Hello,

We make tabletop air units for hand therapy and sell them to clinics and, more and more, online to families of stroke patients. We need a glove to go with them: a soft, air-driven rehabilitation glove that opens and closes a hand that can't do it by itself. Please start with the right hand in size M: palm 85 mm wide, 100 mm from knuckle to middle fingertip. We expect 20,000 a year. Buyers compare prices on one screen, so cost matters a great deal, but so do returns.

The unit has one socket, 6.7 mm in bore and just over 10 mm deep, with a 1.2 mm latch plate centred 2 mm behind its mouth. It gives +100 kPa and -60 kPa at 8 l/min, is limited to 120 kPa, and vents when it stops. It stands up to a metre from the hand.

The glove should take the fingers from straight to a full fist (knuckle 70, middle joint 90, end joint 50 degrees; thumb 45 and 60) against 2 N at a stiff fingertip, either way, in about 3 seconds. The therapist must be able to rest any one digit by hand, at the glove. The palm stays bare, for holding things.

With its hose it should weigh no more than 220 g, and nothing but the hose should stand over 35 mm above the flat of the back of the hand. We want nothing electrical on the hand. One helper must be able to put it on a clenched hand. It gets sweaty, is wiped down, and must pass ISO 10993 for skin contact. It should last a year of two half-hour sessions a day, and a leaking digit should be replaceable without scrapping the glove.

You have moulding, blowing, machining, sheet metal, printing, cutting and sewing in house or nearby, and the usual catalogue suppliers.

Regards

The designer's answer:

## What a stiff finger asks for

The worst lever is the straight middle finger. 2 N at 100 mm asks 0.20 N m of the knuckle. The middle joint, some 60 mm from the tip, needs 0.12 N m, and the end joint, at 25 mm, 0.05 N m. The glove has no pivots; the wearer's joints are the axes. On the fingers I take them as 11, 8.5 and 7.5 mm under the cloth.

The drive has to work both ways from one air line. Mounts and welds are sized for the 120 kPa limit.

## One chamber that pushes and pulls

A flat bladder on the back of the finger curls it cheaply, but collapses under vacuum and pulls nothing. A braided air muscle pulls, but only under pressure, so it needs a second line for the return. It is also too long. With its axis 13 mm above the cloth, a finger's three joints take 29 + 34 + 18 = 81 mm of travel, which at 25 % contraction means over 320 mm of muscle.

A corrugated bellows along the back of each digit does both jobs. Pressure lengthens it and curls the finger; vacuum shortens it and pulls the finger open. No actuator lies in the palm.

## How thick a bellows fits between fingers

The actuators start about 20 mm apart, so a 22 mm bellows would touch its neighbour. I use 18 mm over the crests and 11 mm in the roots. The mean diameter of 14.5 mm gives 165 mm², so -60 kPa pulls 9.9 N. On 24 mm of lever at the knuckle that is 0.24 N m before the folds' own spring. At 14 mm, with folds as deep, it would be 0.12 N m, too little from the start.

The 90 degree middle joint takes 1.57 × 21.5 = 34 mm of travel, 17 mm for each of the two sections beside it. A 21 mm section has five folds, whose ten flanks of about 4.1 mm hold 41 mm of wall. It works between 11.5 and 28 mm.

The spring must not eat the torque, so the wall is 0.4 mm of polypropylene elastomer (TPV), with a modulus of about 35 MPa. Plain polypropylene is tens of times stiffer. My estimates after the spring, still to be tested, are:

- At -60 kPa, dead straight: 0.16 N m at the knuckle, 0.14 at the middle joint, 0.15 at the end joint.
- At +100 kPa, mid-stroke: 0.29 and 0.25 N m at knuckle and middle joint.
- At +100 kPa, in the fist: 0.20 and 0.15 N m, where the fingertip's lever is much shorter.

## Blown already bent

A straight tube in one piece would save ten welds a glove. But it would be forced into its curve on every hand, and fingers also curl a little sideways. I blow each digit as three bent lengths, free on the half-closed hand, so the spring is shared between opening and closing. Seven shapes make the fifteen lengths.

Each length's 8.2 mm rear neck is fused 5 mm deep into the 9 mm front neck of the one before. The lap has 129 mm², so 25 N loads it at 0.2 MPa. A polypropylene nipple and end plug fuse on in the same way, which makes 20 welds a glove and no glue in the digits.

The price is a thin wall that is hard to blow round a bend. The parison must be laid along the cavity. First parts must show a mean of 0.4 mm in the folds and at least 0.2 mm at the crests before release.

## Holding it to the finger

A bellows under pressure bows away from the finger, so a clip holds it at every neck between its ends: five a digit, 25 a glove. Each is a moulded ABS C, 7 mm long, open at the side. Its 6 mm throat pinches the limp 9 mm neck on the way in; the 9.2 mm seat then leaves it unstressed.

Under each mount a 1.1 mm ABS plate lies inside the cloth. Its 2.4 mm studs pass punched holes and are welded into the foot by ultrasound. A clip lifted by 18 N loads two studs, gripped over about 0.8 mm, at some 1.5 MPa. The plate is smooth toward the skin.

The ends carry the thrust. The mean area gives 20 N at 120 kPa; I design for 25 N. At the tip this acts 13 mm above the cloth and tries to tip the cap with 325 N mm. A tongue runs back under the folds to resist it. If its 14 × 3 mm root took all of that alone it would see about 15.5 MPa; ABS yields near 40. Its fatigue at the fillet has to be worked out before release, and may ask for a thicker root.

## Cloth that opens flat

The fingers wear 1.5 mm knit-faced neoprene, a back and a pocket for each digit. The wrist wrap is 2 mm loop-faced neoprene, so hook tape grips it anywhere. All of it is cut flat on steel-rule dies, which suits 20,000 a year and costs little to change for other sizes. The flap closes with a 36 × 26 mm hook patch; a 20 N pull on it is about 0.02 N/mm² in shear. A strap with two more patches steadies the hand.

## Air and the five taps

One 6 × 4 mm polyurethane hose, 1.1 m long, feeds a distributor in a 75 × 34 × 19 mm case on the wrist. The case parts through the tubes' axes, so they are laid in and clamped. The inlet port narrows to about 1.8 mm. At 8 l/min the air runs at 52 m/s there, a velocity head under 2 kPa.

A purpose-made block of five valves would need its own tool and seals. Bought quarter-turn stopcocks in the tubes need neither. Those of the four fingers stand only 18 to 20 mm apart with 24 mm handles, so they fan out with the fingers and sit 24 to 30.5 mm behind the first necks to let the handles pass. The tubes alone carry them.

The stopcocks are three-way, with a T-shaped bore. With its handle along the tube a valve opens its digit to the line, at 45 degrees it shuts it, and at 90 it vents it. The side barb would all but touch the next finger's valve, so it is cut off flush and leaves a 2 mm vent.

The hose plug is moulded acetal with a turned O-ring groove. Clips, caps, blocks, plates and case are ABS mouldings; at 500,000 clips a year nothing else makes sense.

## Building and mending it

1. Sew the backs to the wrap and leave the palm side open.
2. Fuse each actuator, add its tube and valve, and test it for leaks.
3. Snap on the mounts from the side, lay the actuator on the cloth and weld the plates from inside.
4. Sew on the pockets.
5. Push the distributor's tubes onto the valves, sew down the case base, and screw on the cover from below with two screws.

For a repair the fused actuator comes out of its mounts sideways and a new one snaps in.

## Check against the brief

- **Size M:** to be tried on hands. The palm is drawn 92 − 2 × 2 = 88 mm wide for 85; the middle finger must still be measured against 100 mm.
- **Range:** to be tested. The tightest place is the little finger's end joint, which lies under a single 18 mm section. Straightening it by 30 degrees from the half-closed hand takes 0.52 × 20.5 = 11 mm and leaves about 7 mm, where five crests of 1.4 mm all but touch. With all valves open the thumb also meets the index finger at about 75 % of the stroke. For a full fist its valve is shut first, with the hand open. The buyer must still be asked whether thumb and fingers may take turns.
- **2 N, closing:** to be tested; by estimate the knuckles and middle joints of the index, middle and ring fingers reach it. The end joints, little finger and thumb aren't worked out yet, nor is the thumb's opening.
- **2 N, opening:** missed at the end. Dead straight, 0.16 N m gives 1.6 N at the middle fingertip, and the little finger's shorter sections give less torque. Between mid-stroke, with 0.22 N m, and straight, the knuckle's torque falls below the 0.20 N m needed some 23 degrees short, so a finger that stiff stops about there. The knuckle lengths must be blown as now, since closer folds would not fill, then pressed together and set hot, free near the straight hand, to keep about 0.22 N m there. What that costs in the fist has to be worked out, and samples must show that the set lasts, with only a tenth in hand.
- **3 seconds:** in the fist the bellows hold about 125 ml and the hose 14 ml. At +100 kPa that is some 280 ml of free air, or 2.1 s at 8 l/min. To be tested both ways.
- **Resting one digit:** met for the fingers, open for the thumb. A two-way valve would trap the digit's air, and a digit shut off in the fist would stay clenched when the unit vents. The three-way valve vents it at a quarter turn: in the fist at +100 kPa a digit has 125 / 5 = 25 ml of free air to lose, which at even 0.1 l/s takes a quarter of a second. It then springs back toward half closed. There the thumb would be in the fist's way, so for a fist its valve is shut at 45 degrees instead; whether it then clears the fist has to be tried. Any valve left at 45 degrees still traps its digit's air, so the valves need a click at 0 and 90 degrees, and the thumb another way past the fist. Two valves leaning toward each other can touch; a saddle on the wrap must hold them apart.
- **Bare palm:** missed. The middle of the palm and the finger roots are bare, but the wrap covers the heel and the ball of the thumb, to about 45 mm ahead of the wrist on the thumb side and 75 mm at the little-finger edge. The palm panel and flap must be cut back to the wrist, with the strap's patches; a trial on the hand must show that the wrap still holds then and that the strap, pulled from further back, stays off the tap handles.
- **Nothing electrical:** met; there is no wire or sensor.
- **Mass:** 170 to 190 g with hose by estimate; to be weighed.
- **Height:** to be measured against the 35 mm. At rest it is about 29 mm, at the valve handles. On a finger that won't yield the bellows arches out 4 to 6 mm, to about 30 mm, and where the strap crosses it, it can lift the strap to 30 + 1.5 = 31.5 mm. At the 120 kPa limit the arch grows by a fifth, and the strap reaches about 33 mm. A 6 mm sleeve round the strap would reach about 37 mm there, so the strap goes without.
- **Socket and reach:** met. The 6.5 mm nose goes 10 mm into the 6.7 mm bore, its 1.4 mm groove takes the 1.2 mm latch, and 1.1 m of hose spans the metre.
- **Putting on, wiping, ISO 10993, a year's life:** to be tested. At six seconds a cycle a year is some 220,000 cycles.
- **Replaceable digit:** to be tested. The mounts open sideways, but the fingers' inlet blocks stand only a few millimetres apart, so the empty glove has to be folded open between them.
- **Cost:** not costed, which must be done before release. The welds and the 25 clips are where I would look first.

One more point is open: the wrist case reaches nearly 20 mm past the little-finger edge of the wrist. It must move toward the thumb or get shorter.

## A hand not quite open and a palm not quite bare

The model below doesn't have these changes yet: the hot-set knuckle lengths, the palm cut back to the wrist, the valves' clicks and saddle, the thumb's way past the fist and the moved or shorter case. All hold up its release.

design.py (build123d, millimetres) builds the pieces and their assembly, and ends with product, the parts list, where each made piece names the folder of its shop programs. Its other words: bodies: what moves as one, the first standing still; joins: how the copies of a body hold; joints: a tree, each at 0 in the pose drawn; cables: drawn only; order: each copy with the way it comes from, and how far; show: about six seconds of the product at work; stands: false if it is held, hung or bolted down; mounted: what a wall, door or bench holds; slings: cloth or cord fast to two bodies; bends: pressed aside as the other moves; in_place: wound, tied or threaded where it sits; yearly: how many are made in a year; spec: the ratings, loads, sizes and flows of such a product; drives: what moves each axis; tools: tool points with their payload. Part 1 of 2:

FILE: design.py
"""Soft pneumatic rehabilitation glove, right hand, size M, on its wearer's half-closed hand."""
import math
from functools import cache
from itertools import accumulate

from build123d import *


# The hand's frame: origin in the wrist, x to the fingers, y to the thumb, z out of the back of the hand.
WRIST = (65, 14, 140)
HAND_SLANT = 35
HAND = Pos(WRIST) * Rot(-90, 0, 0) * Rot(0, 0, 180 + HAND_SLANT)
DRAFT, CORE_DRAFT = 1, 0.6

# Bellows: blown in polypropylene elastomer (TPV, 80 Shore A, E about 35 MPa), as boots and gaiters are
CREST_D, ROOT_D, NECK_D = 18, 11, 9
CREST_R, ROOT_R = 0.7, 0.3
BELLOWS_WALL = 0.4
SPIGOT_D, LAP = NECK_D - 2 * BELLOWS_WALL, 5  # the rear neck of a length is fused into the front neck of the one before
RISE = 13  # from the cloth to the axis of the bellows
# A length is two sections with a neck between them: its bend, the folded run of a section, the folds in a section.
BELLOWS = {"eased": (25, 21, 5), "arched": (45, 21, 5), "curled": (58, 21, 5), "hooked": (70, 21, 5),
           "little": (48, 18, 5), "thumb": (15, 14.5, 4), "thumb knuckle": (75, 18, 4)}

# Clips, tip caps and inlet blocks
CLIP_L, CLIP_W, CLIP_TOP = 7, 16, 8.8
NECK_L = CLIP_L / 2
CLIP_ARCH, BLOCK_ARCH, SADDLE = 3.5, 0.8, 0.6
CLIP_SHIFT, JAW_L = 1, 5  # clips and blocks stand off toward their closed side, whose back carries the jaw
MOUNT_WALL = 1.2
SEAT_PLAY, THROAT_BITE = 0.2, 3  # a limp neck is pinched on its way in and stands round in its seat, so nothing creeps
TUBE_SEAT = 5.7  # in the manifold's walls
GUIDE_D, GUIDE_THROAT = 6.5, 5.7  # the block's rear wall clears the tube, which the valve's barb fills there
SEAT_WALL, SEAT_FOOT = 2.8, 2  # the wall of cap and block that a cup pulls on, and below it
CAP_W, CAP_NOSE, CAP_TOE, CAP_WALL = 18, 6.5, 4, 1.3
BLOCK_L, BLOCK_TOP, WINDOW_TOP, GUSSET_TOP = 20, 9.4, 7.4, 3
ROOF_RIB, FLOOR_RIB, RIB_GAP, RIB_PLAY = 1.25, 1.5, 6.8, 0.3  # the nipple pushes on two ribs in its block, over and under the tube
TONGUE_L, TONGUE_W, TONGUE_ROOT, TONGUE_END, TONGUE_FILLET = 9.5, 14, 3, 1.3, 0.8  # the cap's tongue lies under the folds
TONGUE_DROOP = 1.5  # it follows the bent finger
# Under each mount a plate lies inside the cloth; its studs pass punched holes and are welded into the foot
PLATE_W, PLATE_T, PLATE_R, PLATE_PINCH = 11, 1.1, 2.5, 0.1
STUD_D, STUD_GRIP, STUD_LEAD, PUNCH_D = 2.4, 1.1, 0.3, 3
STUD_SHEAR = 0.3  # ultrasonic shear joint: the hole is so much smaller than its stud, which melts in
STUD_Y = 3.2
CLIP_STUDS = [(0, y) for y in (-STUD_Y, STUD_Y)]
CAP_STUDS = [(x, y) for x in (1.5, -10.5) for y in (-STUD_Y, STUD_Y)]
BLOCK_STUDS = [(x, y) for x in (-1, -13) for y in (-STUD_Y, STUD_Y)]

# Tubes and fittings
TUBE_D, TUBE_BORE = 6, 4
BARB_D, BARB_L, AIRWAY = 4.6, 7, 2  # for 6 x 4 tube
# Nipple and end plug are cups, fused over the end necks. Each snaps into its mount and pulls on it with a collar
CUP_D, CUP_THROAT, CUP_RIM, CUP_FLOOR, CUP_LEAD = 11, 10.3, 2.8, 1.2, 0.3
COLLAR_D, COLLAR_FACE = 13, 0.5
CUP_BACK = -LAP / 2 - CUP_FLOOR
PIP_D, PIP_L = 2.4, 1.1  # the end plug pushes on the nose of its cap
PLUG_D, PLUG_GRIP, NOSE_D, NOSE_L = 9, 10, 6.5, 10  # the hose plug, 0.2 under its socket
GROOVE_D, GROOVE_W, GROOVE_AT = 4.3, 2, 16  # O-ring 4 x 1.5, squeezed 17 % in a 6.7 socket
LATCH_D, LATCH_W, LATCH_AT = 5.2, 1.4, 12  # the groove that the latch plate of the unit's quick coupling drops into
LABEL_D, LABEL_AT, LABEL_TAB, LABEL_T, LABEL_WRAP = 18, 13, 8, 0.2, 320
LABEL_R = TUBE_D / 2 + 0.02

# Hand valves
VALVE_BACK = {"index": 24, "middle": 27, "ring": 29.5, "little": 30.5, "thumb": 24}
BARREL_D, BARREL_H, COCK_D, PORT_L = 9, 12, 7, 5.5
COCK_SHUT = 45  # the T-bore opens the digit at 0, shuts it here and vents it at 90
HANDLE_L, HANDLE_W, HANDLE_H, HANDLE_TOP, HUB_D = 24, 3.2, 3.6, 14, 9

# Manifold
MANIFOLD_AT, MANIFOLD_HEADING = (3.5, -21.5, 11.8), 10
CASE_L, CASE_W, CASE_H, CASE_WALL = 34, 75, 19, 1.1
CASE_CORNER = 4
CASE_SPLIT = 12.5  # the tubes lie in the parting
CASE_BEVEL, CASE_PANEL = 2, 0.1
OUTLET_PITCH, INLET_Y = 16, -14
GALLERY_X, GALLERY_D, GALLERY_BORE, GALLERY_L, STUB_L = -3, 7.8, 5.6, 60, 5
FLANGE_T = 1.2  # of the gallery's plug
SCREWS, SCREW_L = [(4, -31), (4, 31)], 9.5
DRIVER_HOLE = 6  # in the wrap, under the inner screw
BOSS_D, PILOT_D, WELL_D, WELL_BORE, SCREW_SEAT, BOSS_FOOT = 4.8, 1.75, 7, 4.8, 6.5, 8  # for 2.2 tapping screws
STITCH_D = 1.2
STITCH_HOLES = [(x, y + step) for x, y in ((11, 0), (11, OUTLET_PITCH), (-11, -7), (-11, 25)) for step in (-2, 2)]  # between the tubes
MANIFOLD = Pos(MANIFOLD_AT) * Rot(0, 0, MANIFOLD_HEADING)
GALLERY = MANIFOLD * Pos(GALLERY_X, 0, CASE_SPLIT)

# Cloth: neoprene with a knit or loop face
KNIT_T, WRAP_T, TAPE_T, HOOK_T = 1.5, 2, 1, 1  # the wrap's thickness lies under its binding
BINDING_W, UNDER_FLAP = 7, 0.35  # the tape lies on the outer face only
HOOK_BITE = 0.2
BACK_Z, WIDEST_Z, SIDE_SEAM_Z = 12, -4, -5
BACK_SEAM_X, THUMB_SEAM_X = 71, 44
BACK_SEAM = (-28, 34)  # from y to y, where the back panel joins the wrap
FLAP_LIFT = WRAP_T + HOOK_T - 2 * HOOK_BITE
SLIT_W, SLIT_L = 2.6, 16

# Each actuator: the place and turn (heading, pitch, roll) of its first neck, then each length as it
# lies on this hand: its kind, the side that it bends to (0: toward the palm), the twist of its clips.
ACTUATORS = {
    "index": ((62, 21, 25), (19, 0, 0), [("eased", -52, -8), ("hooked", -2, -2), ("arched", -2, 0)]),
    "middle": ((65.5, 1, 25), (12, 0, 0), [("eased", -56, -7), ("curled", 3, -1), ("arched", 0, 1)]),
    "ring": ((67, -19, 25), (10, 0, 0), [("arched", -54, 7), ("curled", 3, 0), ("arched", -5, 0)]),
    "little": ((66, -40, 24), (3, 0, 5), [("little", -41, 2), ("little", 8, 1), ("little", -3, 0)]),
    "thumb": ((20, 47, 22.5), (27, 1, -12), [("thumb", 19, -2), ("thumb knuckle", -20, -13), ("thumb", -14, -2)]),
}
DIGITS = list(ACTUATORS)
FINGERS = DIGITS[:4]

# Places along a digit are counted in sections from its first neck.
TIP = 6
# The wearer's joints: name, place, depth under the cloth, flexion as drawn, full flexion.
# A clip stands on the crown of a joint, so that the two sections beside it share its travel.
# The little finger's middle phalanx is short: its end joint, which travels least, lies under one section.
JOINTS = {
    "index": [("knuckle", 1, 11, 35, 70), ("middle joint", 3, 8.5, 50, 90), ("end joint", 5, 7.5, 35, 50)],
    "middle": [("knuckle", 1, 11, 35, 70), ("middle joint", 3, 8.5, 50, 90), ("end joint", 5, 7.5, 35, 50)],
    "ring": [("knuckle", 1, 11, 45, 70), ("middle joint", 3, 8.5, 50, 90), ("end joint", 5, 7.5, 35, 50)],
    "little": [("knuckle", 1, 11, 40, 70), ("middle joint", 3, 8.5, 50, 90), ("end joint", 4.5, 7.5, 30, 50)],
    "thumb": [("knuckle", 3, 13, 40, 45), ("end joint", 5, 9, 35, 60)],
}
# Heading and roll of each finger's knuckle axis, and of its two outer axes: the fingers pass each other and close side by side.
AXES = {"index": [(-22, -16), (-10, -17)], "middle": [(-18, -10), (-13, -9)], "ring": [(-21, -6), (-16, 10)], "little": [(-14, 5), (-18, 2)]}
# The cloth round a digit at each neck: half width to each side, depth, depth of the seam.
FINGER_ROWS = [(9, 9, 23, 2), (9.5, 9.5, 22, 5), (10, 10, 24, 10), (11.5, 11.5, 23, 10), (12, 12, 22, 9), (12, 12, 19, 7), (12, 12, 11, 3.5)]
INDEX_ROWS = [FINGER_ROWS[0], (10.5, 11.5, 23, 5), (11, 12, 25, 10), (12, 12.5, 24, 10), *FINGER_ROWS[4:]]
LITTLE_ROWS = [(9.5, 9, 23, 6), (15, 10, 24, 9), (13, 11, 26, 12), (11.5, 12, 23, 10), (13, 12, 22, 8), (14.5, 12, 17, 5), FINGER_ROWS[TIP]]
THUMB_ROWS = [(14, 20, 26, 2), (14, 20, 25, 4), (14, 20, 22, 9), (13, 20, 22, 11), (13, 18, 24, 11), (15, 15, 27, 9), (15, 14, 16, 3)]
TIP_SLACK = 11
MOUTH_LIPS = {"index": 0.12, "middle": 0.08, "ring": 0.08, "little": 0.07, "thumb": 0.12}  # so far past its mouth a pocket's edge is squared off
BACK_CURVE, POCKET_CURVE = 3.5, 2.5  # the power by which a panel falls away from its middle to its seams
# Each digit's cloth: where its back starts, the mouth of its pocket, its slit.
POCKETS = {"index": (0.45, 2.1, 4), "middle": (0.45, 2.15, 4), "ring": (0.45, 2.4, 4), "little": (0.25, 2, 3.6), "thumb": (0.9, 2.3, None)}
# A strip over the knuckle joins a finger's back to the back panel. It laps under both
STRIP, BACK, POCKET = "back strip", "back", "pocket"
PANEL_EDGE, BACK_LAP = 0.8, (2.35, 2.75)
FLATTEST, THUMB_FLATTEST = {STRIP: 1.7, BACK: 4, POCKET: 3.3}, 3.5
OVEREDGE_D, OVEREDGE_STEP, THREAD_D = 2.6, 1.8, 0.4
ZIGZAG_W, ZIGZAG_STEP = 2.5, 2.5
THUMB_ZIGZAG = (44, 74)  # from y to y, where the thumb's back joins the wrap
THUMB_SEAM_SAG = 6  # the thumb's outer seam is pulled round toward its pad

# The outside of the wrap, carried on over forearm and palm: x, little-finger side, thumb side, palm side, crown, fullness of the thumb-side shoulder.
ARM_ROWS = [(-100, -63, 20, -36, -20, 2.5), (-72, -51, 26, -33, -11, 3.5)]
WRIST_ROWS = [(-50, -41, 32, -31, -3, 5), (-32, -35, 37, -30, 0, 5), (-14, -38, 43, -30, 0, 5), (7, -39, 47, -31, 0, 5)]
THUMB_BALL_ROWS = [(23, -40, 60, -31, 0, 3.4), (40, -44, 75, -29, 0, 2.6), (60, -50, 76, -24, 0, 2.6), (82, -51, 76, -18, 0, 2.6)]
PALM_ROWS = [(23, -40, 49, -31, 0, 5), (40, -44, 46, -29, 0, 5), (60, -50, 42, -24, 0, 5), (79, -50, 41, -19, 0, 5), (96, -35, 42, -16, 4, 5), (108, -13, 38, -14, 12, 5)]
# Edges of the panels, seen from the back of the hand.
CUFF_EDGE = [(-28, -45), (-27, -25), (-30, -3), (-37, 13), (-43, 30), (-46, 45)]
BACK_CUFF_EDGE = [(-27, -45), (-30, -30), (-36, -5), (-40, 13), (-43, 30), (-46, 45)]
PALM_EDGE = [(44, 90), (44, 60), (43, 45), (43, 25), (45, 2), (46, -14)]
FLAP_EDGE = [(81, -58), (76, -45), (56, -28), (42, -11), (31, 6), (23, 26), (13, 37), (-1, 42), (-15, 38), (-24, 28), (-28, 11), (-27, -4), (-25, -23), (-28, -45)]
WRIST_HOOK = ((0, 17, -29.7), (0, 2.5, 7))  # its place and turn
WRIST_HOOK_L, WRIST_HOOK_W, WRIST_HOOK_CORNER, WRIST_HOOK_BEND_R = 36, 26, 8, 97

# The strap: the place and turn of its first hook patch, then each bend (run before it, skew, angle, radius), then the run to the second patch.
STRAP_W, STRAP_END, PATCH_L, PATCH_W, PATCH_R = 20, 19, 24, 13, 1.5
STRAP_START = ((44, -27, -29.6), (-62, -18, 183))
STRAP_BENDS = [(15, 24, 34, 12), (10, 16, 36, 12), (31, 12, 94, 12), (111, -39, 83, 10), (11, 5, 52, 10), (18, 38, 40, 10)]
STRAP_LAST_RUN = 25

# The hose hangs behind the hand; the thumb's tube loops over the wrist.
HOSE_WAY = [(-38, -22, 56), (-4, -14, 90), (45, -16, 97), (90, -22, 100), (121, -62, 100), (88, -109, 100), (30, -157, 100)]
HOSE_LOOP = [(-33, 114), (60, 114), (125, 70), (125, -20), (60, -70), (-30, -70), (-82, -20), (-82, 45), (-45, 82)]  # on the table
HOSE_END = HAND.inverse() * Pos(60, 82, PLUG_D / 2)  # where it meets the table unit
THUMB_LOOP = [(-30, -5, 24), (-36, 3, 24), (-36, 13, 24)]
LABEL_BACK = 20  # behind the thumb's valve

# The wearer's phalanges: length, radius at the root, radius at the end.
PHALANGES = {"first": (31, 8.4, 9.6), "middle": (27, 7.3, 7.4), "little first": (26, 8.4, 10), "little middle": (17, 7.3, 7)}
BONE_DEPTHS = (10.5, 9.5, 8.7)  # under the cloth, at a finger's three joints
# These fill their pockets: the digit, from, to, length of the rounded end.
SNUG_PHALANGES = {"end": ("middle", 4.7, TIP, 5), "little end": ("little", 4.2, TIP, 5), "thumb first": ("thumb", 2, 5, 0), "thumb end": ("thumb", 4.6, TIP, 5)}
FINGER_FULLNESS, CREASE, CREASE_BEHIND = 1.9, 3, 0.3
THUMB_BALL = ((44, 36, -11), 25, (17, 22, 14))  # centre, heading, half sizes
ARM_CUT = ((-78, -14, 0), 20)


# ---------------------------------------------------------------- places

def turned(heading, pitch, roll):
    return Rot(0, 0, heading) * Rot(0, pitch, 0) * Rot(roll, 0, 0)


def arc(radius, angle):
    """The step along an arc that starts along x and bends toward -z."""
    return Pos(0, 0, -radius) * Rot(0, angle, 0) * Pos(0, 0, radius)


def through_length(kind, side, twist, share=1):
    """The step along one even arc, from the first neck of a length to its last."""
    bend, folded, _ = BELLOWS[kind]
    radius = folded / math.radians(bend / 2) + NECK_L / math.tan(math.radians(bend / 4))
    return Rot(side, 0, 0) * arc(radius, bend * share) * Rot(twist * share - side, 0, 0)


@cache
def along(digit, u):
    at, turn, lengths = ACTUATORS[digit]
    k = min(max(int(u / 2), 0), len(lengths) - 1)
    return math.prod((through_length(*length) for length in lengths[:k]), start=Pos(at) * turned(*turn)) * through_length(*lengths[k], u / 2 - k)


def necks(digit):
    return [along(digit, k) for k in range(TIP + 1)]


def bone_places(digit):
    """The first two phalanges of a finger, with x along them."""
    ends = [joint[1] for joint in JOINTS[digit]]
    points = [(along(digit, u) * Pos(0, 0, -RISE - depth)).position for u, depth in zip(ends, BONE_DEPTHS)]
    across = Plane(necks(digit)[-1]).y_dir
    return [Plane(a, x_dir=b - a, z_dir=(b - a).cross(across)).location for a, b in zip(points, points[1:])]


def axis_turn(digit, joint):
    """Its y is the joint's axis."""
    if digit == "thumb":
        return necks(digit)[-1]
    heading, roll = AXES[digit][min(joint, 1)]
    return turned(heading, 0, roll)


def valve_place(digit):
    return along(digit, 0) * Pos(-VALVE_BACK[digit], 0, 0)


def outlet_y(finger):
    return (1.5 - FINGERS.index(finger)) * OUTLET_PITCH


def panel_ends(digit, panel):
    root, mouth, _ = POCKETS[digit]
    return {STRIP: (root, BACK_LAP[1]), BACK: (BACK_LAP[0] if digit in FINGERS else root, TIP), POCKET: (mouth, TIP)}[panel]


def panel_place(digit, panel):
    """The frame of a digit's panel, where it lies flattest."""
    return along(digit, FLATTEST[panel] if digit in FINGERS else THUMB_FLATTEST)


def strap_bend(skew, angle, radius):
    """The step through a bend that crosses the strap at a skew."""
    slide = math.radians(angle) * (radius + KNIT_T / 2) * math.tan(math.radians(skew))
    return Rot(0, 0, skew) * Pos(0, -slide, 0) * arc(radius, angle) * Rot(0, 0, -skew)


def strap_places():
    """From the first patch: the start of each straight run, and last the second patch."""
    places = list(accumulate(STRAP_BENDS, lambda place, bend: place * Pos(bend[0], 0, 0) * strap_bend(*bend[1:]), initial=Location()))
    return places + [places[-1] * Pos(STRAP_LAST_RUN, 0, 0)]


STRAP = Pos(STRAP_START[0]) * turned(*STRAP_START[1])


# ---------------------------------------------------------------- the shapes that the cloth lies on

def between(rows, u):
    """The row at u, on a smooth curve through rows 0, 1, 2 and so on."""
    k = min(int(u), len(rows) - 2)
    rows = [[2 * a - b for a, b in zip(rows[0], rows[1])], *rows, [2 * a - b for a, b in zip(rows[-1], rows[-2])]]
    t = u - k
    return [b + t * (c - a + t * (2 * a - 5 * b + 4 * c - d + t * (3 * (b - c) + d - a))) / 2 for a, b, c, d in zip(*rows[k:k + 4])]


def hoop(section, u, off):
    """The control points of the four quarter curves round section(u), grown by off.
    section(u) gives a place, its reach toward +y, +z, -y and -z, and each quarter's fullness: 2 is an ellipse, 5 nearly square."""
    def poles(v):
        place, reach, _ = section(v)
        plane = Plane(place)
        ways = [plane.y_dir, plane.z_dir, -plane.y_dir, -plane.z_dir]
        return plane, ways, [plane.origin + way * r for way, r in zip(ways, reach)]

    (_, reach, fullness), (plane, ways, _) = section(u), poles(u)
    runs = [b - a for a, b in zip(poles(u - 0.3)[2], poles(u + 0.3)[2])]
    grow = [off * min(math.hypot(1, run.dot(way) / run.dot(plane.x_dir)), 1.4) for run, way in zip(runs, ways)]
    points = []
    for i, j in ((0, 1), (1, 2), (2, 3), (3, 0)):
        a, b = reach[i], reach[j]
        bulge = (2 * a * b * 2 ** (-1 / fullness[i]) + math.copysign(math.hypot(b * grow[i], a * grow[j]), off)) / (2 * a * b + b * grow[i] + a * grow[j])
        first, second, handle = ways[i] * (a + grow[i]), ways[j] * (b + grow[j]), (8 * bulge - 4) / 3
        points += [first, first + second * handle, second + first * handle]
    return [plane.origin + p for p in points + points[:1]]


def loft_spans(section, places, off, dome):
    """From each section to the next, four rings of control points; a dome closes the far end."""
    rate = lambda u: [(b - a) / 0.1 for a, b in zip(hoop(section, u - 0.05, off), hoop(section, u + 0.05, off))]
    led = lambda ring, rates, by: [p + r * by for p, r in zip(ring, rates)]
    knots = [(u, hoop(section, u, off), rate(u)) for u in places]
    spans = [(a, led(a, p, (v - u) / 3), led(b, q, (u - v) / 3), b) for (u, a, p), (v, b, q) in zip(knots, knots[1:])]
    if dome:
        u, ring, rates = knots[-1]
        plane = Plane(section(u)[0])
        shrunk = lambda share: [plane.origin + (p - plane.origin) * share + plane.x_dir * (dome + off) * (1 - share / 20) for p in ring]
        spans.append((ring, led(ring, rates, 0.6 * (dome + off) / rates[0].length), shrunk(0.6), shrunk(0.05)))
    return spans


def lofted(section, places, off, dome=0):
    """A smooth solid through the sections at these places, grown by off all round."""
    spans = loft_spans(section, places, off, dome)
    skin = [Face.make_bezier_surface([ring[k:k + 4] for ring in span]) for span in spans for k in (0, 3, 6, 9)]
    ends = [Face(Wire([Edge.make_bezier(*ring[k:k + 4]) for k in (0, 3, 6, 9)])) for ring in (spans[0][0], spans[-1][-1])]
    return Solid(Shell(skin + ends))


def digit_row(digit, u):
    rows = {"thumb": THUMB_ROWS, "index": INDEX_ROWS, "little": LITTLE_ROWS}.get(digit, FINGER_ROWS)
    return between(rows, u)


@cache
def on_cloth(digit, u):
    """The place on the cloth under the bellows. The thumb's cloth spreads the sharp bend of its knuckle."""
    spread = 0 if digit in FINGERS else 1
    planes = [Plane(along(digit, w)) for w in spaced(u - spread, u + spread, 4)]
    ahead, up = (sum((getattr(plane, way) for plane in planes), Vector()) for way in ("x_dir", "z_dir"))
    return Plane((along(digit, u) * Pos(0, 0, -RISE)).position, x_dir=up.cross(ahead).cross(up), z_dir=up)


def digit_shape(digit, start, end, off, frame, dome=0):
    """A stretch of the digit in its cloth, narrowed at the crease of its end joint."""
    def section(u):
        near, far, depth, seam = digit_row(digit, u)
        far -= THUMB_SEAM_SAG / 2 if digit == "thumb" else 0
        crease = CREASE * ease(abs(u + CREASE_BEHIND - JOINTS[digit][-1][1]), 1, 0)
        return frame.inverse() * on_cloth(digit, u).location * Pos(0, 0, -seam), (far - crease / 2, seam, near - crease / 2, depth - seam - crease), [FINGER_FULLNESS] * 4

    return lofted(section, spaced(start, end, 4), off, dome)


def ease(u, start, end):
    return (1 - math.cos(math.pi * min(max((u - start) / (end - start), 0), 1))) / 2


def on_panel(digit, panel, u, v):
    """A point on the inner face of a digit's panel: v runs from -1 to 1 between its seams, and the round tip from u = TIP to TIP + 1."""
    (near, far, depth, seam), past = digit_row(digit, min(u, TIP)), max(u - TIP, 0)
    middle, curve = (depth - KNIT_T, POCKET_CURVE) if panel == POCKET else (KNIT_T, BACK_CURVE)
    seam += THUMB_SEAM_SAG * (1 + v) ** 2 / 4 if digit == "thumb" else 0
    under = KNIT_T * (ease(u, 1, PANEL_EDGE / 2) + ease(u, 2, BACK_LAP[1])) if panel == STRIP else 0
    fall = math.hypot(v, past) ** (curve - 2) * v ** 2 + past ** 2
    fall = min(fall, 1) + math.tanh(max(fall - 1, 0))  # it levels out beyond the seams
    return on_cloth(digit, min(u, TIP)).from_local_coords((past * TIP_SLACK, v * (far + near + v * (far - near)) / 2, (middle - seam) * fall - middle - under))


def panel_root(digit, panel, v):
    """Where a panel starts; the thumb's back starts at the edge of the wrap."""
    u = panel_ends(digit, panel)[0]
    for _ in range(8 if (digit, panel) == ("thumb", BACK) else 0):
        here, ahead = (on_panel(digit, panel, w, v).X for w in (u, u + 0.1))
        u += 0.1 * (THUMB_SEAM_X - here) / (ahead - here)
    return u


def spaced(start, end, steps):
    return [start + (end - start) * k / steps for k in range(steps + 1)]


def panel_edges(digit, panel):
    """The (u, v) round a panel: its root, then up one side, round the tip and down the other."""
    end = panel_ends(digit, panel)[1]
    root = [(panel_root(digit, panel, v), v) for v in spaced(1, -1, 16)]
    up, down = [(u, -1) for u in spaced(root[-1][0], end, 16)], [(u, 1) for u in spaced(end, root[0][0], 16)]
    tip = [(TIP + math.sin(a), -math.cos(a)) for a in spaced(0, math.pi, 10)[1:-1]]
    return [root, up, [(end, v) for v in spaced(-1, 1, 16)], down] if panel == STRIP else [root, up + tip + down]


def panel_points(digit, panel, rows):
    """Rows of (u, v) as points in the panel's frame."""
    frame = Plane(panel_place(digit, panel))
    return [[frame.to_local_coords(on_panel(digit, panel, u, v)) for u, v in row] for row in rows]


def panel_faces(digit, panel, lead=0.25):
    """The inner and outer face of a panel, carried on past its edges."""
    start, end = panel_ends(digit, panel)
    places = spaced(start - lead, end + lead, 40) if panel == STRIP else spaced(start - lead, end, 40) + spaced(TIP, TIP + 1.35, 8)[1:]
    fitted = lambda points: Face.make_surface_from_array_of_points(points, tol=0.04, min_deg=3)
    inner = fitted(panel_points(digit, panel, [[(u, v) for u in places] for v in spaced(-1.12, 1.12, 28)]))
    out = math.copysign(KNIT_T, inner.normal_at().Z) * (-1 if panel == POCKET else 1)
    return inner, fitted([[inner.position_at(a, b) + inner.normal_at(a, b) * out for b in spaced(0, 1, 60)] for a in spaced(0, 1, 36)])


def seam_line(digit):
    """The overedge seam, up one side of a digit, round its tip and down the other: places along the digit, and points."""
    strip = [[(STRIP, u, v) for u, v in edge if u < BACK_LAP[0] - 0.1] for edge in panel_edges(digit, STRIP)[1::2]] if digit in FINGERS else [[], []]
    return [(u, on_panel(digit, panel, u, v)) for panel, u, v in strip[0] + [(BACK, *at) for at in panel_edges(digit, BACK)[1]] + strip[1]]


def arm_shape(rows, off, lift=0, dome=0):
    def section(u):
        x, y0, y1, z0, crown, shoulder = between(rows, u)
        return Pos(x, crown, WIDEST_Z), (y1 + lift - crown, BACK_Z - WIDEST_Z, crown - y0, WIDEST_Z - z0 + lift), (shoulder, 5, 2.6, 2.8)

    return lofted(section, range(len(rows)), off, dome)


@cache
def hand_shape(off, lift=0):
    return arm_shape(ARM_ROWS + WRIST_ROWS + PALM_ROWS, off, lift)


@cache
def wrap_shape(off):
    return arm_shape(WRIST_ROWS + THUMB_BALL_ROWS, off)


def flap_shape(off):
    return hand_shape(off, FLAP_LIFT)


# ---------------------------------------------------------------- the outlines that the cloth is cut to

def flat(points):
    return Face(Wire.make_polygon([Vector(p) for p in points]))


def bounded(*edges):
    """A face inside curved edges, whose ends are joined by straight lines."""
    curves = [Edge.make_spline([Vector(p) for p in edge]) for edge in edges]
    lines = [Edge.make_line(a[-1], b[0]) for a, b in zip(edges, edges[1:] + edges[:1])]
    return Face(Wire(curves + lines))


def beside(edge, offset, start=0):
    """Points that run beside an edge, from a share of its length on."""
    curve = Edge.make_spline([Vector(p) for p in edge])
    shares = [start + (1 - start) * k / 30 for k in range(31)]
    return [curve @ s + Vector(0, 0, offset).cross(curve % s) for s in shares]


def tape_outline(edge, side, start=0):
    """A binding's face, to one side of an edge."""
    return bounded(beside(edge, 0, start), beside(edge, side * BINDING_W, start)[::-1])


def wrap_back_outline():
    screw = (MANIFOLD * Pos(SCREWS[1])).position
    panel = bounded(BACK_CUFF_EDGE, [(-46, 90), (THUMB_SEAM_X, 90)], [(THUMB_SEAM_X, 38), (BACK_SEAM_X, BACK_SEAM[1])], [(BACK_SEAM_X, -58), (-30, -58)])
    holes = stud_punches(Location(), [(d, k) for d in DIGITS for k in range(TIP) if on_wrap(d, k)])
    return Face(panel.outer_wire(), [Wire.make_circle(DRIVER_HOLE / 2, Plane((screw.X, screw.Y, 0))), *holes])


def wrap_palm_outline():
    return bounded([(-29, -14), *CUFF_EDGE[2:]], [(-46, 90), (0, 90)], PALM_EDGE)


def flap_outline():
    return bounded(FLAP_EDGE, [(-30, -60), (60, -60)])


def strip_root(finger, half):
    """The ends of the back panel's edge, where it laps over a finger's back strip."""
    return [along(finger, PANEL_EDGE if finger != "little" else POCKETS[finger][0]) * Pos(0, y, -RISE) for y in (-half, half)]


def back_panel_outline():
    roots = [tuple(p.position)[:2] for finger in FINGERS[2::-1] for p in strip_root(finger, 9)]
    return flat([(BACK_SEAM_X, BACK_SEAM[0]), *roots, (roots[-1][0] - 4, 48), (60, 48), (54, 42), (THUMB_SEAM_X, 40), (THUMB_SEAM_X, 38), (BACK_SEAM_X, BACK_SEAM[1])])


def prism(outline):
    way = outline.normal_at() * 150
    return Solid.extrude(outline.moved(Pos(-way)), way * 2)


def cloth(outer, inner, outline=None, *trims):
    """The layer between two shapes, inside an outline and in front of the trim planes."""
    cutter = prism(outline) if outline else None
    with BuildPart() as panel:
        add(outer)
        for plane in trims:
            split(bisect_by=plane)
        if cutter:
            add(cutter, mode=Mode.INTERSECT)
        add(inner, mode=Mode.SUBTRACT)
    return panel.part


BACK_SIDE = Plane.XY.offset(SIDE_SEAM_Z)
PALM_SIDE = Plane((0, 0, SIDE_SEAM_Z), z_dir=(0, 0, -1))


# ---------------------------------------------------------------- cloth pieces

def make_wrap_back():
    return cloth(wrap_shape(0), wrap_shape(-WRAP_T), wrap_back_outline(), BACK_SIDE)


def make_wrap_palm():
    return cloth(wrap_shape(0), wrap_shape(-WRAP_T), wrap_palm_outline(), PALM_SIDE)


def make_wrap_flap():
    return cloth(flap_shape(0), flap_shape(-WRAP_T), flap_outline(), PALM_SIDE)


def make_flap_binding():
    return cloth(flap_shape(TAPE_T), flap_shape(0), tape_outline(FLAP_EDGE, 1), PALM_SIDE)


def make_palm_binding():
    return cloth(wrap_shape(TAPE_T), wrap_shape(0), tape_outline(PALM_EDGE, -1), PALM_SIDE)


def make_back_cuff_binding():
    return cloth(hand_shape(TAPE_T), hand_shape(0), tape_outline(BACK_CUFF_EDGE, -1), BACK_SIDE)


def make_palm_cuff_binding():
    return cloth(hand_shape(TAPE_T), hand_shape(0), tape_outline(CUFF_EDGE, -1, UNDER_FLAP), PALM_SIDE)


def make_wrist_hook_patch():
    with BuildPart() as patch:
        with BuildSketch(Plane.YZ):
            with Locations((0, WRIST_HOOK_BEND_R)):
                Circle(WRIST_HOOK_BEND_R + HOOK_T)
                Circle(WRIST_HOOK_BEND_R, mode=Mode.SUBTRACT)
        extrude(amount=WRIST_HOOK_L, both=True)
        with BuildSketch():
            RectangleRounded(WRIST_HOOK_L, WRIST_HOOK_W, WRIST_HOOK_CORNER)
        extrude(amount=WRIST_HOOK_W, both=True, mode=Mode.INTERSECT)
    return patch.part


def make_back_panel():
    return cloth(hand_shape(0), hand_shape(-KNIT_T), back_panel_outline(), BACK_SIDE)


def mount_studs(k):
    return {0: BLOCK_STUDS, TIP: CAP_STUDS}.get(k, CLIP_STUDS)


def punched(frame, place, half_length, half_width):
    """The outline in a panel's frame of an oval hole in its cloth."""
    plane = Plane(frame.inverse() * place)
    rim = [plane.from_local_coords((half_length * math.cos(k * math.pi / 6), half_width * math.sin(k * math.pi / 6))) for k in range(12)]
    return Wire([Edge.make_spline([Vector(p.X, p.Y) for p in rim], periodic=True, parameters=range(13))])


def stud_punches(frame, mounts):
    droop = lambda k, x: TONGUE_DROOP * max(-NECK_L - x, 0) / TONGUE_L if k == TIP else 0
    places = [along(d, k) * Pos(x, y, -RISE - KNIT_T / 2 - droop(k, x)) for d, k in mounts for x, y in mount_studs(k)]
    slants = [math.radians(Plane(place).z_dir.get_angle(Plane(frame).z_dir)) for place in places]
    return [punched(frame, place, max(PUNCH_D, STUD_D + KNIT_T * math.tan(slant)) / 2, PUNCH_D / 2) for place, slant in zip(places, slants)]


def on_wrap(digit, k):
    return k < (2 if digit == "thumb" else 1)


def panel_outline(digit, panel):
    frame, (start, end), slit = panel_place(digit, panel), panel_ends(digit, panel), POCKETS[digit][2]
    rim = Wire([Edge.make_spline([Vector(p.X, p.Y) for p in edge]) for edge in panel_points(digit, panel, panel_edges(digit, panel))])
    if panel != POCKET:
        return Face(rim, stud_punches(frame, [(digit, k) for k in range(TIP + 1) if start < k <= end and not on_wrap(digit, k)]))
    if not slit:
        return Face(rim)
    (a, b), = panel_points(digit, panel, [[(slit, -0.3), (slit, 0.3)]])
    return Face(rim, [Pos((a.X + b.X) / 2, (a.Y + b.Y) / 2) * SlotOverall(SLIT_L, SLIT_W, math.degrees(math.atan2(b.Y - a.Y, b.X - a.X))).wire()])


def digit_panel(digit, panel):
    """A digit's back runs in one piece to the tip. Its pocket is a second panel, and the overedge seam squeezes their edges together."""
    inner, outer = panel_faces(digit, panel, MOUTH_LIPS[digit]) if panel == POCKET else panel_faces(digit, panel)
    cutter = prism(panel_outline(digit, panel))
    with BuildPart() as part:
        add(Solid(Shell([inner, outer, *map(Face.make_surface_from_curves, inner.edges(), outer.edges())])))
        add(cutter, mode=Mode.INTERSECT)
    return part.part


def make_index_back_strip():
    return digit_panel("index", STRIP)


def make_index_back():
    return digit_panel("index", BACK)


def make_index_pocket():
    return digit_panel("index", POCKET)


def make_middle_back_strip():
    return digit_panel("middle", STRIP)


def make_middle_back():
    return digit_panel("middle", BACK)


def make_middle_pocket():
    return digit_panel("middle", POCKET)


def make_ring_back_strip():
    return digit_panel("ring", STRIP)


def make_ring_back():
    return digit_panel("ring", BACK)


def make_ring_pocket():
    return digit_panel("ring", POCKET)


def make_little_back_strip():
    return digit_panel("little", STRIP)


def make_little_back():
    return digit_panel("little", BACK)


def make_little_pocket():
    return digit_panel("little", POCKET)


def make_thumb_back():
    return digit_panel("thumb", BACK)


def make_thumb_pocket():
    return digit_panel("thumb", POCKET)


def make_strap():
    def across(place, skew):
        lean = math.tan(math.radians(skew))
        corners = [(-y * lean, y, z) for y, z in ((-STRAP_W / 2, 0), (STRAP_W / 2, 0), (STRAP_W / 2, KNIT_T), (-STRAP_W / 2, KNIT_T))]
        return flat([Plane(place).from_local_coords(p) for p in corners])

    places = strap_places()
    ends = [Pos(STRAP_W / 2 - STRAP_END, 0, 0), places[-1] * Pos(STRAP_END - STRAP_W / 2, 0, 0)]
    with BuildPart() as strap:
        last = across(ends[0], 0)
        for place, (run, skew, angle, radius) in zip(places, STRAP_BENDS):
            bend = [across(place * Pos(run, 0, 0) * strap_bend(skew, angle * k / 6, radius), skew) for k in range(7)]
            add(slab(last, bend[0], place))
            loft(bend)
            last = bend[-1]
        add(slab(last, across(ends[1], 0), ends[1]))
        with Locations(*ends):
            Cylinder(STRAP_W / 2 - 0.01, KNIT_T, align=(Align.CENTER, Align.CENTER, Align.MIN))
    return strap.part


def slab(first, second, place):
    """The straight run of the strap between two of its cross sections."""
    plane = Plane(place)
    under = lambda face: sorted(sorted(map(Vector, face.vertices()), key=plane.z_dir.dot)[:2], key=plane.y_dir.dot)
    return Solid.extrude(flat(under(first) + under(second)[::-1]), plane.z_dir * KNIT_T)


def make_strap_hook_patch():
    with BuildPart() as patch:
        with BuildSketch():
            RectangleRounded(PATCH_L, PATCH_W, PATCH_R)
        extrude(amount=HOOK_T)
    return patch.part


# ---------------------------------------------------------------- actuators
# Each tube is blown in three lengths, one over each joint and each bent in its own plane, and fused into one
# It is free at mid-stroke, on the half-closed hand; the welding jig takes each length by its bend and so clocks it.

def on_axis(kind, s):
    """The place s along the axis of a length, from its middle neck."""
    bend, folded, _ = BELLOWS[kind]
    neck = min(max(s, -NECK_L), NECK_L)
    run = min(max(s - neck, -folded), folded)
    return Pos(neck, 0, 0) * arc(folded / math.radians(bend / 2), bend / 2 * run / folded) * Pos(s - neck - run, 0, 0)


def fold_rounds(kind):
    """The rounds of the wall from the spigot on: place along the axis, diameter of the bellows there, radius (negative in a root)."""
    _, folded, folds = BELLOWS[kind]
    rounds = []
    for start, neck in ((-NECK_L - folded, SPIGOT_D), (NECK_L, NECK_D)):
        sizes = [neck, *[CREST_D, ROOT_D] * folds][:-1] + [NECK_D]
        rounds += [(start + folded * k / (2 * folds), d, CREST_R if k % 2 else -ROOT_R) for k, d in enumerate(sizes)]
    return rounds


def bellows_end(kind, way):
    """The rear (-1) or front (1) end of a length."""
    return on_axis(kind, way * (CLIP_L + BELLOWS[kind][1] + LAP / 2))


def bellows_side(kind, way, wall, past):
    """The outline on the outside (1) or inside (-1) of the bend: five points on each round, and one at each end."""
    rounds = [((on_axis(kind, s) * Pos(0, 0, way * (d / 2 - r))).position, r - wall) for s, d, r in fold_rounds(kind)]
    ends = [Plane(bellows_end(kind, end) * Pos(end * past, 0, way * (d / 2 - wall))) for end, d in ((-1, SPIGOT_D), (1, NECK_D))]
    flanks = [(b - a).normalized().rotate(Axis.Y, -way * math.degrees(math.acos((p - q) / (b - a).length))) for (a, p), (b, q) in zip(rounds, rounds[1:])]
    normals = [ends[0].z_dir * way, *flanks, ends[1].z_dir * way]
    arcs = [[centre + a.rotate(Axis.Y, math.copysign(a.get_angle(b), way * r) * k / 4) * r for k in range(5)] for (centre, r), a, b in zip(rounds, normals, normals[1:])]
    return [[ends[0].origin], *arcs, [ends[1].origin]]


def bellows_shape(kind, wall=0, past=0):
    """The outside of a length, or with a wall the room in it; its necks may run past their ends."""
    ring = lambda top, low: Wire.make_circle((top - low).length / 2, Plane((top + low) / 2, x_dir=(0, 1, 0), z_dir=Vector(0, 1, 0).cross(top - low)))
    rounds = [list(map(ring, *pair)) for pair in zip(*(bellows_side(kind, way, wall, past) for way in (1, -1)))]
    bands = rounds[1:-1] + [[a[-1], b[0]] for a, b in zip(rounds, rounds[1:])]
    return Solid(Shell([Face(rounds[0][0]), Face(rounds[-1][0]), *(face for band in bands for face in Shell.make_loft(band).faces())]))


def bellows(kind):
    outside, room = bellows_shape(kind), bellows_shape(kind, BELLOWS_WALL, 1)
    with BuildPart() as part:
        add(outside)
        add(room, mode=Mode.SUBTRACT)
    return part.part


def make_bellows_eased():
    return bellows("eased")


def make_bellows_arched():
    return bellows("arched")


def make_bellows_curled():
    return bellows("curled")


def make_bellows_hooked():
    return bellows("hooked")


def make_bellows_little():
    return bellows("little")


def make_bellows_thumb():
    return bellows("thumb")


def make_bellows_thumb_knuckle():
    return bellows("thumb knuckle")


def mount_outline(width, top, arch):
    """Seen along the bellows: an arched top, straight sides and a foot hollowed for the finger."""
    half, foot = width / 2, -RISE - SADDLE
    with BuildSketch(mode=Mode.PRIVATE) as outline:
        with BuildLine():
            ThreePointArc((-half, foot), (0, -RISE), (half, foot))
            Line((half, foot), (half, top - arch))
            ThreePointArc((half, top - arch), (0, top), (-half, top - arch))
            Line((-half, top - arch), (-half, foot))
        make_face()
    return outline.sketch


def seat_outline(d, throat):
    """A round seat that opens to the little-finger side through a throat with a lead-in."""
    half = throat / 2
    with BuildSketch(mode=Mode.PRIVATE) as seat:
        Circle(d / 2)
        Polygon((0, -half), (0, half), (-4, half), (-11, half + 0.7), (-11, -half - 0.7), (-4, -half), align=None)
    return seat.sketch


def seat(d, throat, mouth, depth):
    """The seat as it is cored along x from a face."""
    outline = Plane.YZ.offset(mouth) * seat_outline(d, throat)
    with BuildPart(mode=Mode.PRIVATE) as room:
        extrude(outline, abs(depth), dir=(depth, 0, 0), taper=CORE_DRAFT)
    return room.part


def cap_seat():
    return seat(CUP_D + SEAT_PLAY, CUP_THROAT, -NECK_L, SEAT_WALL + 0.5)


def block_seat():
    return seat(CUP_D + SEAT_PLAY, CUP_THROAT, NECK_L, -SEAT_WALL - 0.5)


def studs(places, top=STUD_GRIP, d=STUD_D):
    """Drafted studs from under a plate to so far above the cloth, or the holes that they are welded into."""
    foot, slope = WRAP_T + PLATE_T + TONGUE_DROOP, math.tan(math.radians(CORE_DRAFT))
    return [Solid.make_cone(d / 2 + foot * slope, d / 2 - top * slope, foot + top, Plane((x, y, -RISE - foot))) for x, y in places]


def stud_holes(places):
    return studs(places, TONGUE_ROOT, STUD_D - STUD_SHEAR)

def make_clip():
    outline, room = Pos(CLIP_SHIFT, 0) * mount_outline(CLIP_W, CLIP_TOP, CLIP_ARCH), seat(NECK_D + SEAT_PLAY, NECK_D - THROAT_BITE, NECK_L, -CLIP_L)
    rear, front, lip, holes = Plane.YZ.offset(-NECK_L), Plane.YZ.offset(NECK_L), (NECK_D - THROAT_BITE) / 2, stud_holes(CLIP_STUDS)
    floor, roof = MOUNT_WALL - RISE, (NECK_D + SEAT_PLAY) / 2 + MOUNT_WALL
    near, far = (CLIP_SHIFT + way * (CLIP_W / 2 - MOUNT_WALL) for way in (-1, 1))
    with BuildPart() as clip:
        extrude(rear * outline, CLIP_L, dir=(1, 0, 0), taper=DRAFT)
        add(room, mode=Mode.SUBTRACT)
        with BuildSketch(front) as lead_in:  # the blunt end of the jaw
            Polygon((1.8 - JAW_L, lip - 0.3), (-JAW_L, lip + 0.8), (-JAW_L, CLIP_TOP), (-CLIP_W, CLIP_TOP), (-CLIP_W, lip - 0.3), align=None)
        extrude(lead_in.sketch, CLIP_L, dir=(-1, 0, 0), taper=CORE_DRAFT, mode=Mode.SUBTRACT)
        with BuildSketch(front) as eye:  # cores out the foot and the back, down to a web
            Polygon((near, floor), (far, floor), (far, lip + 1), (0, lip + 1), (0, -roof + 0.1), (near, -roof + 0.1), align=None)
            Circle(roof, mode=Mode.SUBTRACT)
            fillet(eye.vertices(), 0.6)
        extrude(eye.sketch, CLIP_L - MOUNT_WALL, dir=(-1, 0, 0), taper=CORE_DRAFT, mode=Mode.SUBTRACT)
        add(holes, mode=Mode.SUBTRACT)
    return clip.part


def side_core(rear, front, width):
    """The room that is cored from the open side of a cap or block, between two edges from top to foot."""
    with BuildPart(mode=Mode.PRIVATE) as core:
        with BuildSketch(Plane.XZ.offset(width / 2 + 1)) as window:
            Polygon(*rear, *front[::-1], align=None)
            fillet(window.vertices(), 0.6)
        extrude(amount=width + 2, dir=(0, 1, 0), taper=CORE_DRAFT)
    return core.part


def cap_core():
    floor, ledge, wall = -RISE + CAP_WALL, -WINDOW_TOP - 0.3, SEAT_WALL - NECK_L
    rear = [(wall, WINDOW_TOP), (wall, ledge), (SEAT_FOOT - NECK_L, ledge - 1), (SEAT_FOOT - NECK_L, floor)]
    front = [(CAP_NOSE - CAP_WALL, WINDOW_TOP), (CAP_NOSE - CAP_WALL - 0.2, -3), (CAP_TOE - 0.7, floor)]
    room = side_core(rear, front, CAP_W)
    with BuildPart(mode=Mode.PRIVATE) as core:
        add(room)
        with BuildSketch(Plane.YZ) as inside:
            far = CAP_W / 2 - CAP_WALL
            Polygon((-12, -15), (far, -15), (far, far), (-12, far), align=None)
            fillet(inside.vertices().sort_by(Axis((0, 0, 0), (1, 1, 0)))[-1], far)
        extrude(amount=10, both=True, mode=Mode.INTERSECT)
    return core.part


def cap_tongue():
    """A wedge, thickest where the bellows bends it most: 11 MPa at its root at the pressure limit"""
    end, sole = -NECK_L - TONGUE_L, -RISE - TONGUE_DROOP
    with BuildPart(mode=Mode.PRIVATE) as tongue:
        with BuildSketch(Plane.YZ.offset(-NECK_L)):
            with Locations((0, -RISE)):
                Rectangle(TONGUE_W, 3 * TONGUE_ROOT)
        extrude(amount=TONGUE_L, dir=(-1, 0, 0), taper=CORE_DRAFT)
        with BuildSketch(Plane.XZ) as slopes:
            Polygon((end, sole + TONGUE_END), (-NECK_L, TONGUE_ROOT - RISE), (-NECK_L, 0), (end, 0), align=None)
            fillet(slopes.vertices().sort_by(Axis.Y)[1], TONGUE_FILLET)
            Polygon((end, -2 * RISE), (-NECK_L, -2 * RISE), (-NECK_L, 0.05 - RISE), (end, sole), align=None)
        extrude(amount=CAP_W, both=True, mode=Mode.SUBTRACT)
    return tongue.part


def make_tip_cap():
    outline, room, core = mount_outline(CAP_W, CAP_W / 2, CAP_W / 2), cap_seat(), cap_core()
    tongue, holes = cap_tongue(), stud_holes(CAP_STUDS)
    with BuildPart() as cap:
        extrude(Plane.YZ.offset(-NECK_L) * outline, NECK_L + CAP_NOSE + 1, dir=(1, 0, 0), taper=DRAFT)
        with BuildSketch(Plane.XZ):
            with BuildLine():
                face = ThreePointArc((CAP_TOE, -RISE - 1), (CAP_NOSE, 1), (CAP_NOSE - 0.5, 10))
                Polyline(face @ 1, (12, 10), (12, -RISE - 1), face @ 0)
            make_face()
        extrude(amount=CAP_W, both=True, mode=Mode.SUBTRACT)
        nose = cap.faces().sort_by(Axis.X)[-1]
        chamfer(nose.edges().sort_by(Axis.Z)[1:], 0.4)
        add(core, mode=Mode.SUBTRACT)
        add(room, mode=Mode.SUBTRACT)
        add(tongue)
        add(holes, mode=Mode.SUBTRACT)
    return cap.part


def block_core():
    floor, ledge, wall, rear = MOUNT_WALL - RISE, -WINDOW_TOP - 0.3, NECK_L - SEAT_WALL, NECK_L - BLOCK_L + CAP_WALL
    front = [(wall, WINDOW_TOP), (wall, ledge), (NECK_L - SEAT_FOOT, ledge - 1), (NECK_L - SEAT_FOOT, floor)]
    stop = CUP_BACK - RIB_PLAY
    rib = lambda root, tip, thick: [(stop, root), (stop, tip), (stop - thick, tip), (stop - thick, root)]
    upper, lower = rib(WINDOW_TOP, RIB_GAP / 2, ROOF_RIB), rib(floor, -RIB_GAP / 2, FLOOR_RIB)
    room = Pos(0, CLIP_SHIFT, 0) * side_core([*upper, (rear, WINDOW_TOP), (rear, floor), *lower[::-1]], front, CLIP_W)
    with BuildPart(mode=Mode.PRIVATE) as core:
        add(room)
        with BuildSketch(Plane.XZ.offset(CAP_WALL - CLIP_SHIFT - CLIP_W / 2)):  # a gusset leads the bellows' thrust into the floor
            Polygon((rear, -RISE), (NECK_L, -RISE), (NECK_L, GUSSET_TOP), align=None)
        extrude(amount=-CLIP_W / 2, mode=Mode.SUBTRACT)
    return core.part


def make_inlet_block():
    outline, core = Pos(CLIP_SHIFT, 0) * mount_outline(CLIP_W, BLOCK_TOP, BLOCK_ARCH), block_core()
    seats = [block_seat(), seat(GUIDE_D, GUIDE_THROAT, NECK_L - BLOCK_L, 3)]
    holes = stud_holes(BLOCK_STUDS)
    with BuildPart() as block:
        extrude(Plane.YZ.offset(NECK_L) * outline, BLOCK_L, dir=(-1, 0, 0), taper=CORE_DRAFT)
        add(core, mode=Mode.SUBTRACT)
        add(seats, mode=Mode.SUBTRACT)
        add(holes, mode=Mode.SUBTRACT)
    return block.part


def plate_side(top, droop):
    """Seen from the side: all that lies over a plate's face at this height; behind the mount it droops."""
    rear, far = -NECK_L, 2 * TONGUE_L
    return prism(flat([(rear - far, 0, top - droop * far / TONGUE_L), (rear, 0, top), (far, 0, top), (far, 0, far), (rear - far, 0, far)]))


def backing_plate(rear, front, places, cloth_t, droop=0):
    """Smooth on the side of the skin, which the welding horn bears on."""
    top = PLATE_PINCH - cloth_t - RISE
    posts, over, over_sole = studs(places), plate_side(top, droop), plate_side(top - PLATE_T, droop)
    with BuildPart() as plate:
        with BuildSketch(Plane.XY.offset(top)):
            with Locations(((rear + front) / 2, 0)):
                RectangleRounded(front - rear, PLATE_W, PLATE_R)
        extrude(amount=PLATE_T + droop, dir=(0, 0, -1), taper=3 * DRAFT)
        add(over, mode=Mode.SUBTRACT)
        add(posts)
        add(over_sole, mode=Mode.INTERSECT)
        chamfer(plate.edges().group_by(Axis.Z)[-1], STUD_LEAD)
    return plate.part


def make_clip_plate():
    return backing_plate(-NECK_L, NECK_L, CLIP_STUDS, KNIT_T)


def make_cap_plate():
    """With the cap's tongue it clamps the cloth along the nail, and takes the bellows' moment to the finger."""
    return backing_plate(-NECK_L - TONGUE_L, CAP_TOE, CAP_STUDS, KNIT_T, TONGUE_DROOP)


def make_block_plate():
    return backing_plate(NECK_L - BLOCK_L, NECK_L, BLOCK_STUDS, WRAP_T)


def barb(start, shank=TUBE_BORE + 0.2):
    """The outline (x, radius) of a tail for 6 x 4 tube."""
    return [(start, shank / 2), (start + BARB_L - 3, shank / 2), (start + BARB_L - 3, BARB_D / 2), (start + BARB_L, TUBE_BORE / 2 - 0.05)]


def backward(outline):
    return [(-x, r) for x, r in outline[::-1]]


def spun(outline):
    with BuildPart(mode=Mode.PRIVATE) as part:
        with BuildSketch():
            Polygon(*outline, align=None)
        revolve(axis=Axis.X)
    return part.part


def pin(d, mouth, end):
    """A drafted bore along x, d wide at its mouth."""
    return spun([(mouth, 0), (mouth, d / 2), (end, d / 2 - abs(end - mouth) * math.tan(math.radians(CORE_DRAFT))), (end, 0)])


def fitting(outline, bores):
    body = spun([(outline[0][0], 0), *outline, (outline[-1][0], 0)])
    with BuildPart() as part:
        add(body)
        add(bores, mode=Mode.SUBTRACT)
    return part.part


def cup(back):
    """The outline (x, radius) of a cup, from its back over its collar to its rim."""
    drafted = lambda x, d: (x, d / 2 - abs(x - COLLAR_FACE) * math.tan(math.radians(DRAFT)))
    return [drafted(back, COLLAR_D), drafted(COLLAR_FACE, COLLAR_D), drafted(COLLAR_FACE, CUP_D), drafted(CUP_RIM, CUP_D)]


def cup_bore(d):
    """Drafted, with a lead-in; the neck is pushed in hot, down to its floor."""
    slack = (CUP_RIM + LAP / 2) / 2 * math.tan(math.radians(CORE_DRAFT))
    return spun([(-LAP / 2, 0), (-LAP / 2, d / 2 - slack), (CUP_RIM - CUP_LEAD, d / 2 + slack), (CUP_RIM, d / 2 + CUP_LEAD), (CUP_RIM, 0)])


def nipple_bores():
    return [cup_bore(SPIGOT_D), pin(AIRWAY + 0.4, CUP_BACK - BARB_L, -LAP / 2)]


def hose_plug_bores():
    return [pin(AIRWAY + 0.4, PLUG_GRIP + NOSE_L, 0), pin(AIRWAY + 0.2, -BARB_L, 0)]


def make_inlet_nipple():
    return fitting(backward(barb(-CUP_BACK)) + cup(CUP_BACK + CUP_D / 2 * math.tan(math.radians(DRAFT))), nipple_bores())


def make_end_plug():
    """Shuts the tube; its collar pulls on the tip cap and its pip pushes it"""
    return fitting([(CUP_BACK - PIP_L, PIP_D / 2 - 0.1), (CUP_BACK, PIP_D / 2)] + cup(CUP_BACK), [cup_bore(NECK_D)])


# ---------------------------------------------------------------- manifold

def case_plan(inset):
    with BuildSketch(mode=Mode.PRIVATE) as plan:
        Circle(CASE_W / 2 - inset)
        Rectangle(CASE_L - 2 * inset, CASE_W + 2, mode=Mode.INTERSECT)
        fillet(plan.vertices(), CASE_CORNER - inset)
    return Plane.XY.offset(CASE_SPLIT) * plan.sketch


def base_body(inset=0):
    plan = case_plan(inset)
    with BuildPart(mode=Mode.PRIVATE) as body:
        extrude(plan, CASE_SPLIT - inset, dir=(0, 0, -1), taper=DRAFT)
        fillet(body.edges().group_by(Axis.Z)[0], 2.2 - inset)
    return body.part


def cover_body(inset=0):
    plan = case_plan(inset)
    with BuildPart(mode=Mode.PRIVATE) as body:
        extrude(plan, CASE_H - CASE_SPLIT - inset, dir=(0, 0, 1), taper=DRAFT)
        chamfer(body.edges().group_by(Axis.Z)[-1], CASE_BEVEL - 0.6 * inset)
    return body.part


def ports():
    """Four outlets to the front; to the rear the thumb's outlet and the inlet."""
    return [Pos(0, outlet_y(f), 0) for f in FINGERS] + [Pos(0, y, 0) * Rot(0, 0, 180) for y in (OUTLET_PITCH, INLET_Y)]


def case_seats():
    """Where the walls pinch the tubes, to take their pull off the barbs, and where the gallery lies in its cradles."""
    with BuildPart(mode=Mode.PRIVATE) as seats:
        with Locations(*[Pos(0, 0, CASE_SPLIT) * port * Pos(CASE_L / 2, 0, 0) for port in ports()]):
            Cylinder(TUBE_SEAT / 2, 8, rotation=(0, 90, 0))
        with Locations((GALLERY_X, 0, CASE_SPLIT)):
            Cylinder(GALLERY_D / 2 + 0.1, GALLERY_L - 10, rotation=(90, 0, 0))
    return seats.part


def cradles(root):
    with BuildPart(mode=Mode.PRIVATE) as ribs:
        with BuildSketch(Plane.XY.offset(root)):
            with Locations(*[(GALLERY_X, way * 1.25 * OUTLET_PITCH) for way in (1, -1)]):
                Rectangle(GALLERY_D + 4, 1.2)
        extrude(amount=abs(CASE_SPLIT - root), dir=(0, 0, CASE_SPLIT - root), taper=CORE_DRAFT)
    return ribs.part


def posts(d, root, end):
    """A drafted post or hole at each screw."""
    with BuildPart(mode=Mode.PRIVATE) as post:
        with BuildSketch(Plane.XY.offset(root)):
            with Locations(*SCREWS):
                Circle(d / 2)
        extrude(amount=abs(end - root), dir=(0, 0, end - root), taper=CORE_DRAFT)
    return post.part


def make_manifold_base():
    outside, room, ribs, seats = base_body(), base_body(CASE_WALL), cradles(1), case_seats()
    wells, bores, pilots = posts(WELL_D, 1, BOSS_FOOT + 0.8), posts(WELL_BORE, 0, SCREW_SEAT), posts(BOSS_D, BOSS_FOOT + 1, BOSS_FOOT)
    with BuildPart() as base:
        add(outside)
        add(room, mode=Mode.SUBTRACT)
        add([ribs, wells])
        add([seats, bores, pilots], mode=Mode.SUBTRACT)
        with Locations(*SCREWS):
            Hole(1.2, CASE_SPLIT)
        with Locations(*STITCH_HOLES):
            Hole(STITCH_D / 2, CASE_WALL)
    return base.part


def make_manifold_cover():
    outside, room, ribs, seats = cover_body(), cover_body(CASE_WALL), cradles(CASE_H - 1), case_seats()
    bosses, pilots = posts(BOSS_D, CASE_H - 1, BOSS_FOOT), posts(PILOT_D, BOSS_FOOT, CASE_H - CASE_WALL)
    panel = Pos(0, 0, CASE_H - CASE_SPLIT) * case_plan(CASE_BEVEL + 1)
    with BuildPart() as cover:
        add(outside)
        add(room, mode=Mode.SUBTRACT)
        add([ribs, bosses])
        add([seats, pilots], mode=Mode.SUBTRACT)
        extrude(panel, CASE_PANEL, dir=(0, 0, -1), mode=Mode.SUBTRACT)
    return cover.part


def gallery_bore():
    return Rot(0, 0, 90) * pin(GALLERY_BORE, -GALLERY_L / 2, GALLERY_L / 2 - CASE_WALL)


def port_bores():
    return [port * pin(AIRWAY, STUB_L + BARB_L, 1) for port in ports()]


def make_distributor():
    stub = spun([(1, 0), (1, TUBE_D / 2), (STUB_L, TUBE_D / 2), *barb(STUB_L), (STUB_L + BARB_L, 0)])
    bores = [gallery_bore(), *port_bores()]
    with BuildPart() as distributor:
        Cylinder(GALLERY_D / 2, GALLERY_L, rotation=(90, 0, 90))
        with Locations(*ports()):
            add(stub)
        add(bores, mode=Mode.SUBTRACT)
    return distributor.part


def make_gallery_plug():
    """Cemented into the end that the gallery's core leaves open"""
    with BuildPart() as plug:
        Cylinder(GALLERY_D / 2, FLANGE_T, align=(Align.CENTER, Align.CENTER, Align.MAX))
        Cylinder(GALLERY_BORE / 2 - 0.08, 1.5, align=(Align.CENTER, Align.CENTER, Align.MIN))
        chamfer(plug.edges().sort_by(Axis.Z)[-1], 0.3)
    return plug.part


def hose_plug_moulding():
    end = PLUG_GRIP + NOSE_L
    latch = [(LATCH_AT + x * LATCH_W / 2, d / 2) for x, d in ((-1, NOSE_D), (-1, LATCH_D), (1, LATCH_D), (1, NOSE_D))]
    grip = [(0, PLUG_D / 2 - 0.8), (0.8, PLUG_D / 2), (PLUG_GRIP, PLUG_D / 2), (PLUG_GRIP, NOSE_D / 2)]
    return fitting(backward(barb(0)) + grip + latch + [(end - 0.6, NOSE_D / 2), (end, NOSE_D / 2 - 0.6)], hose_plug_bores())
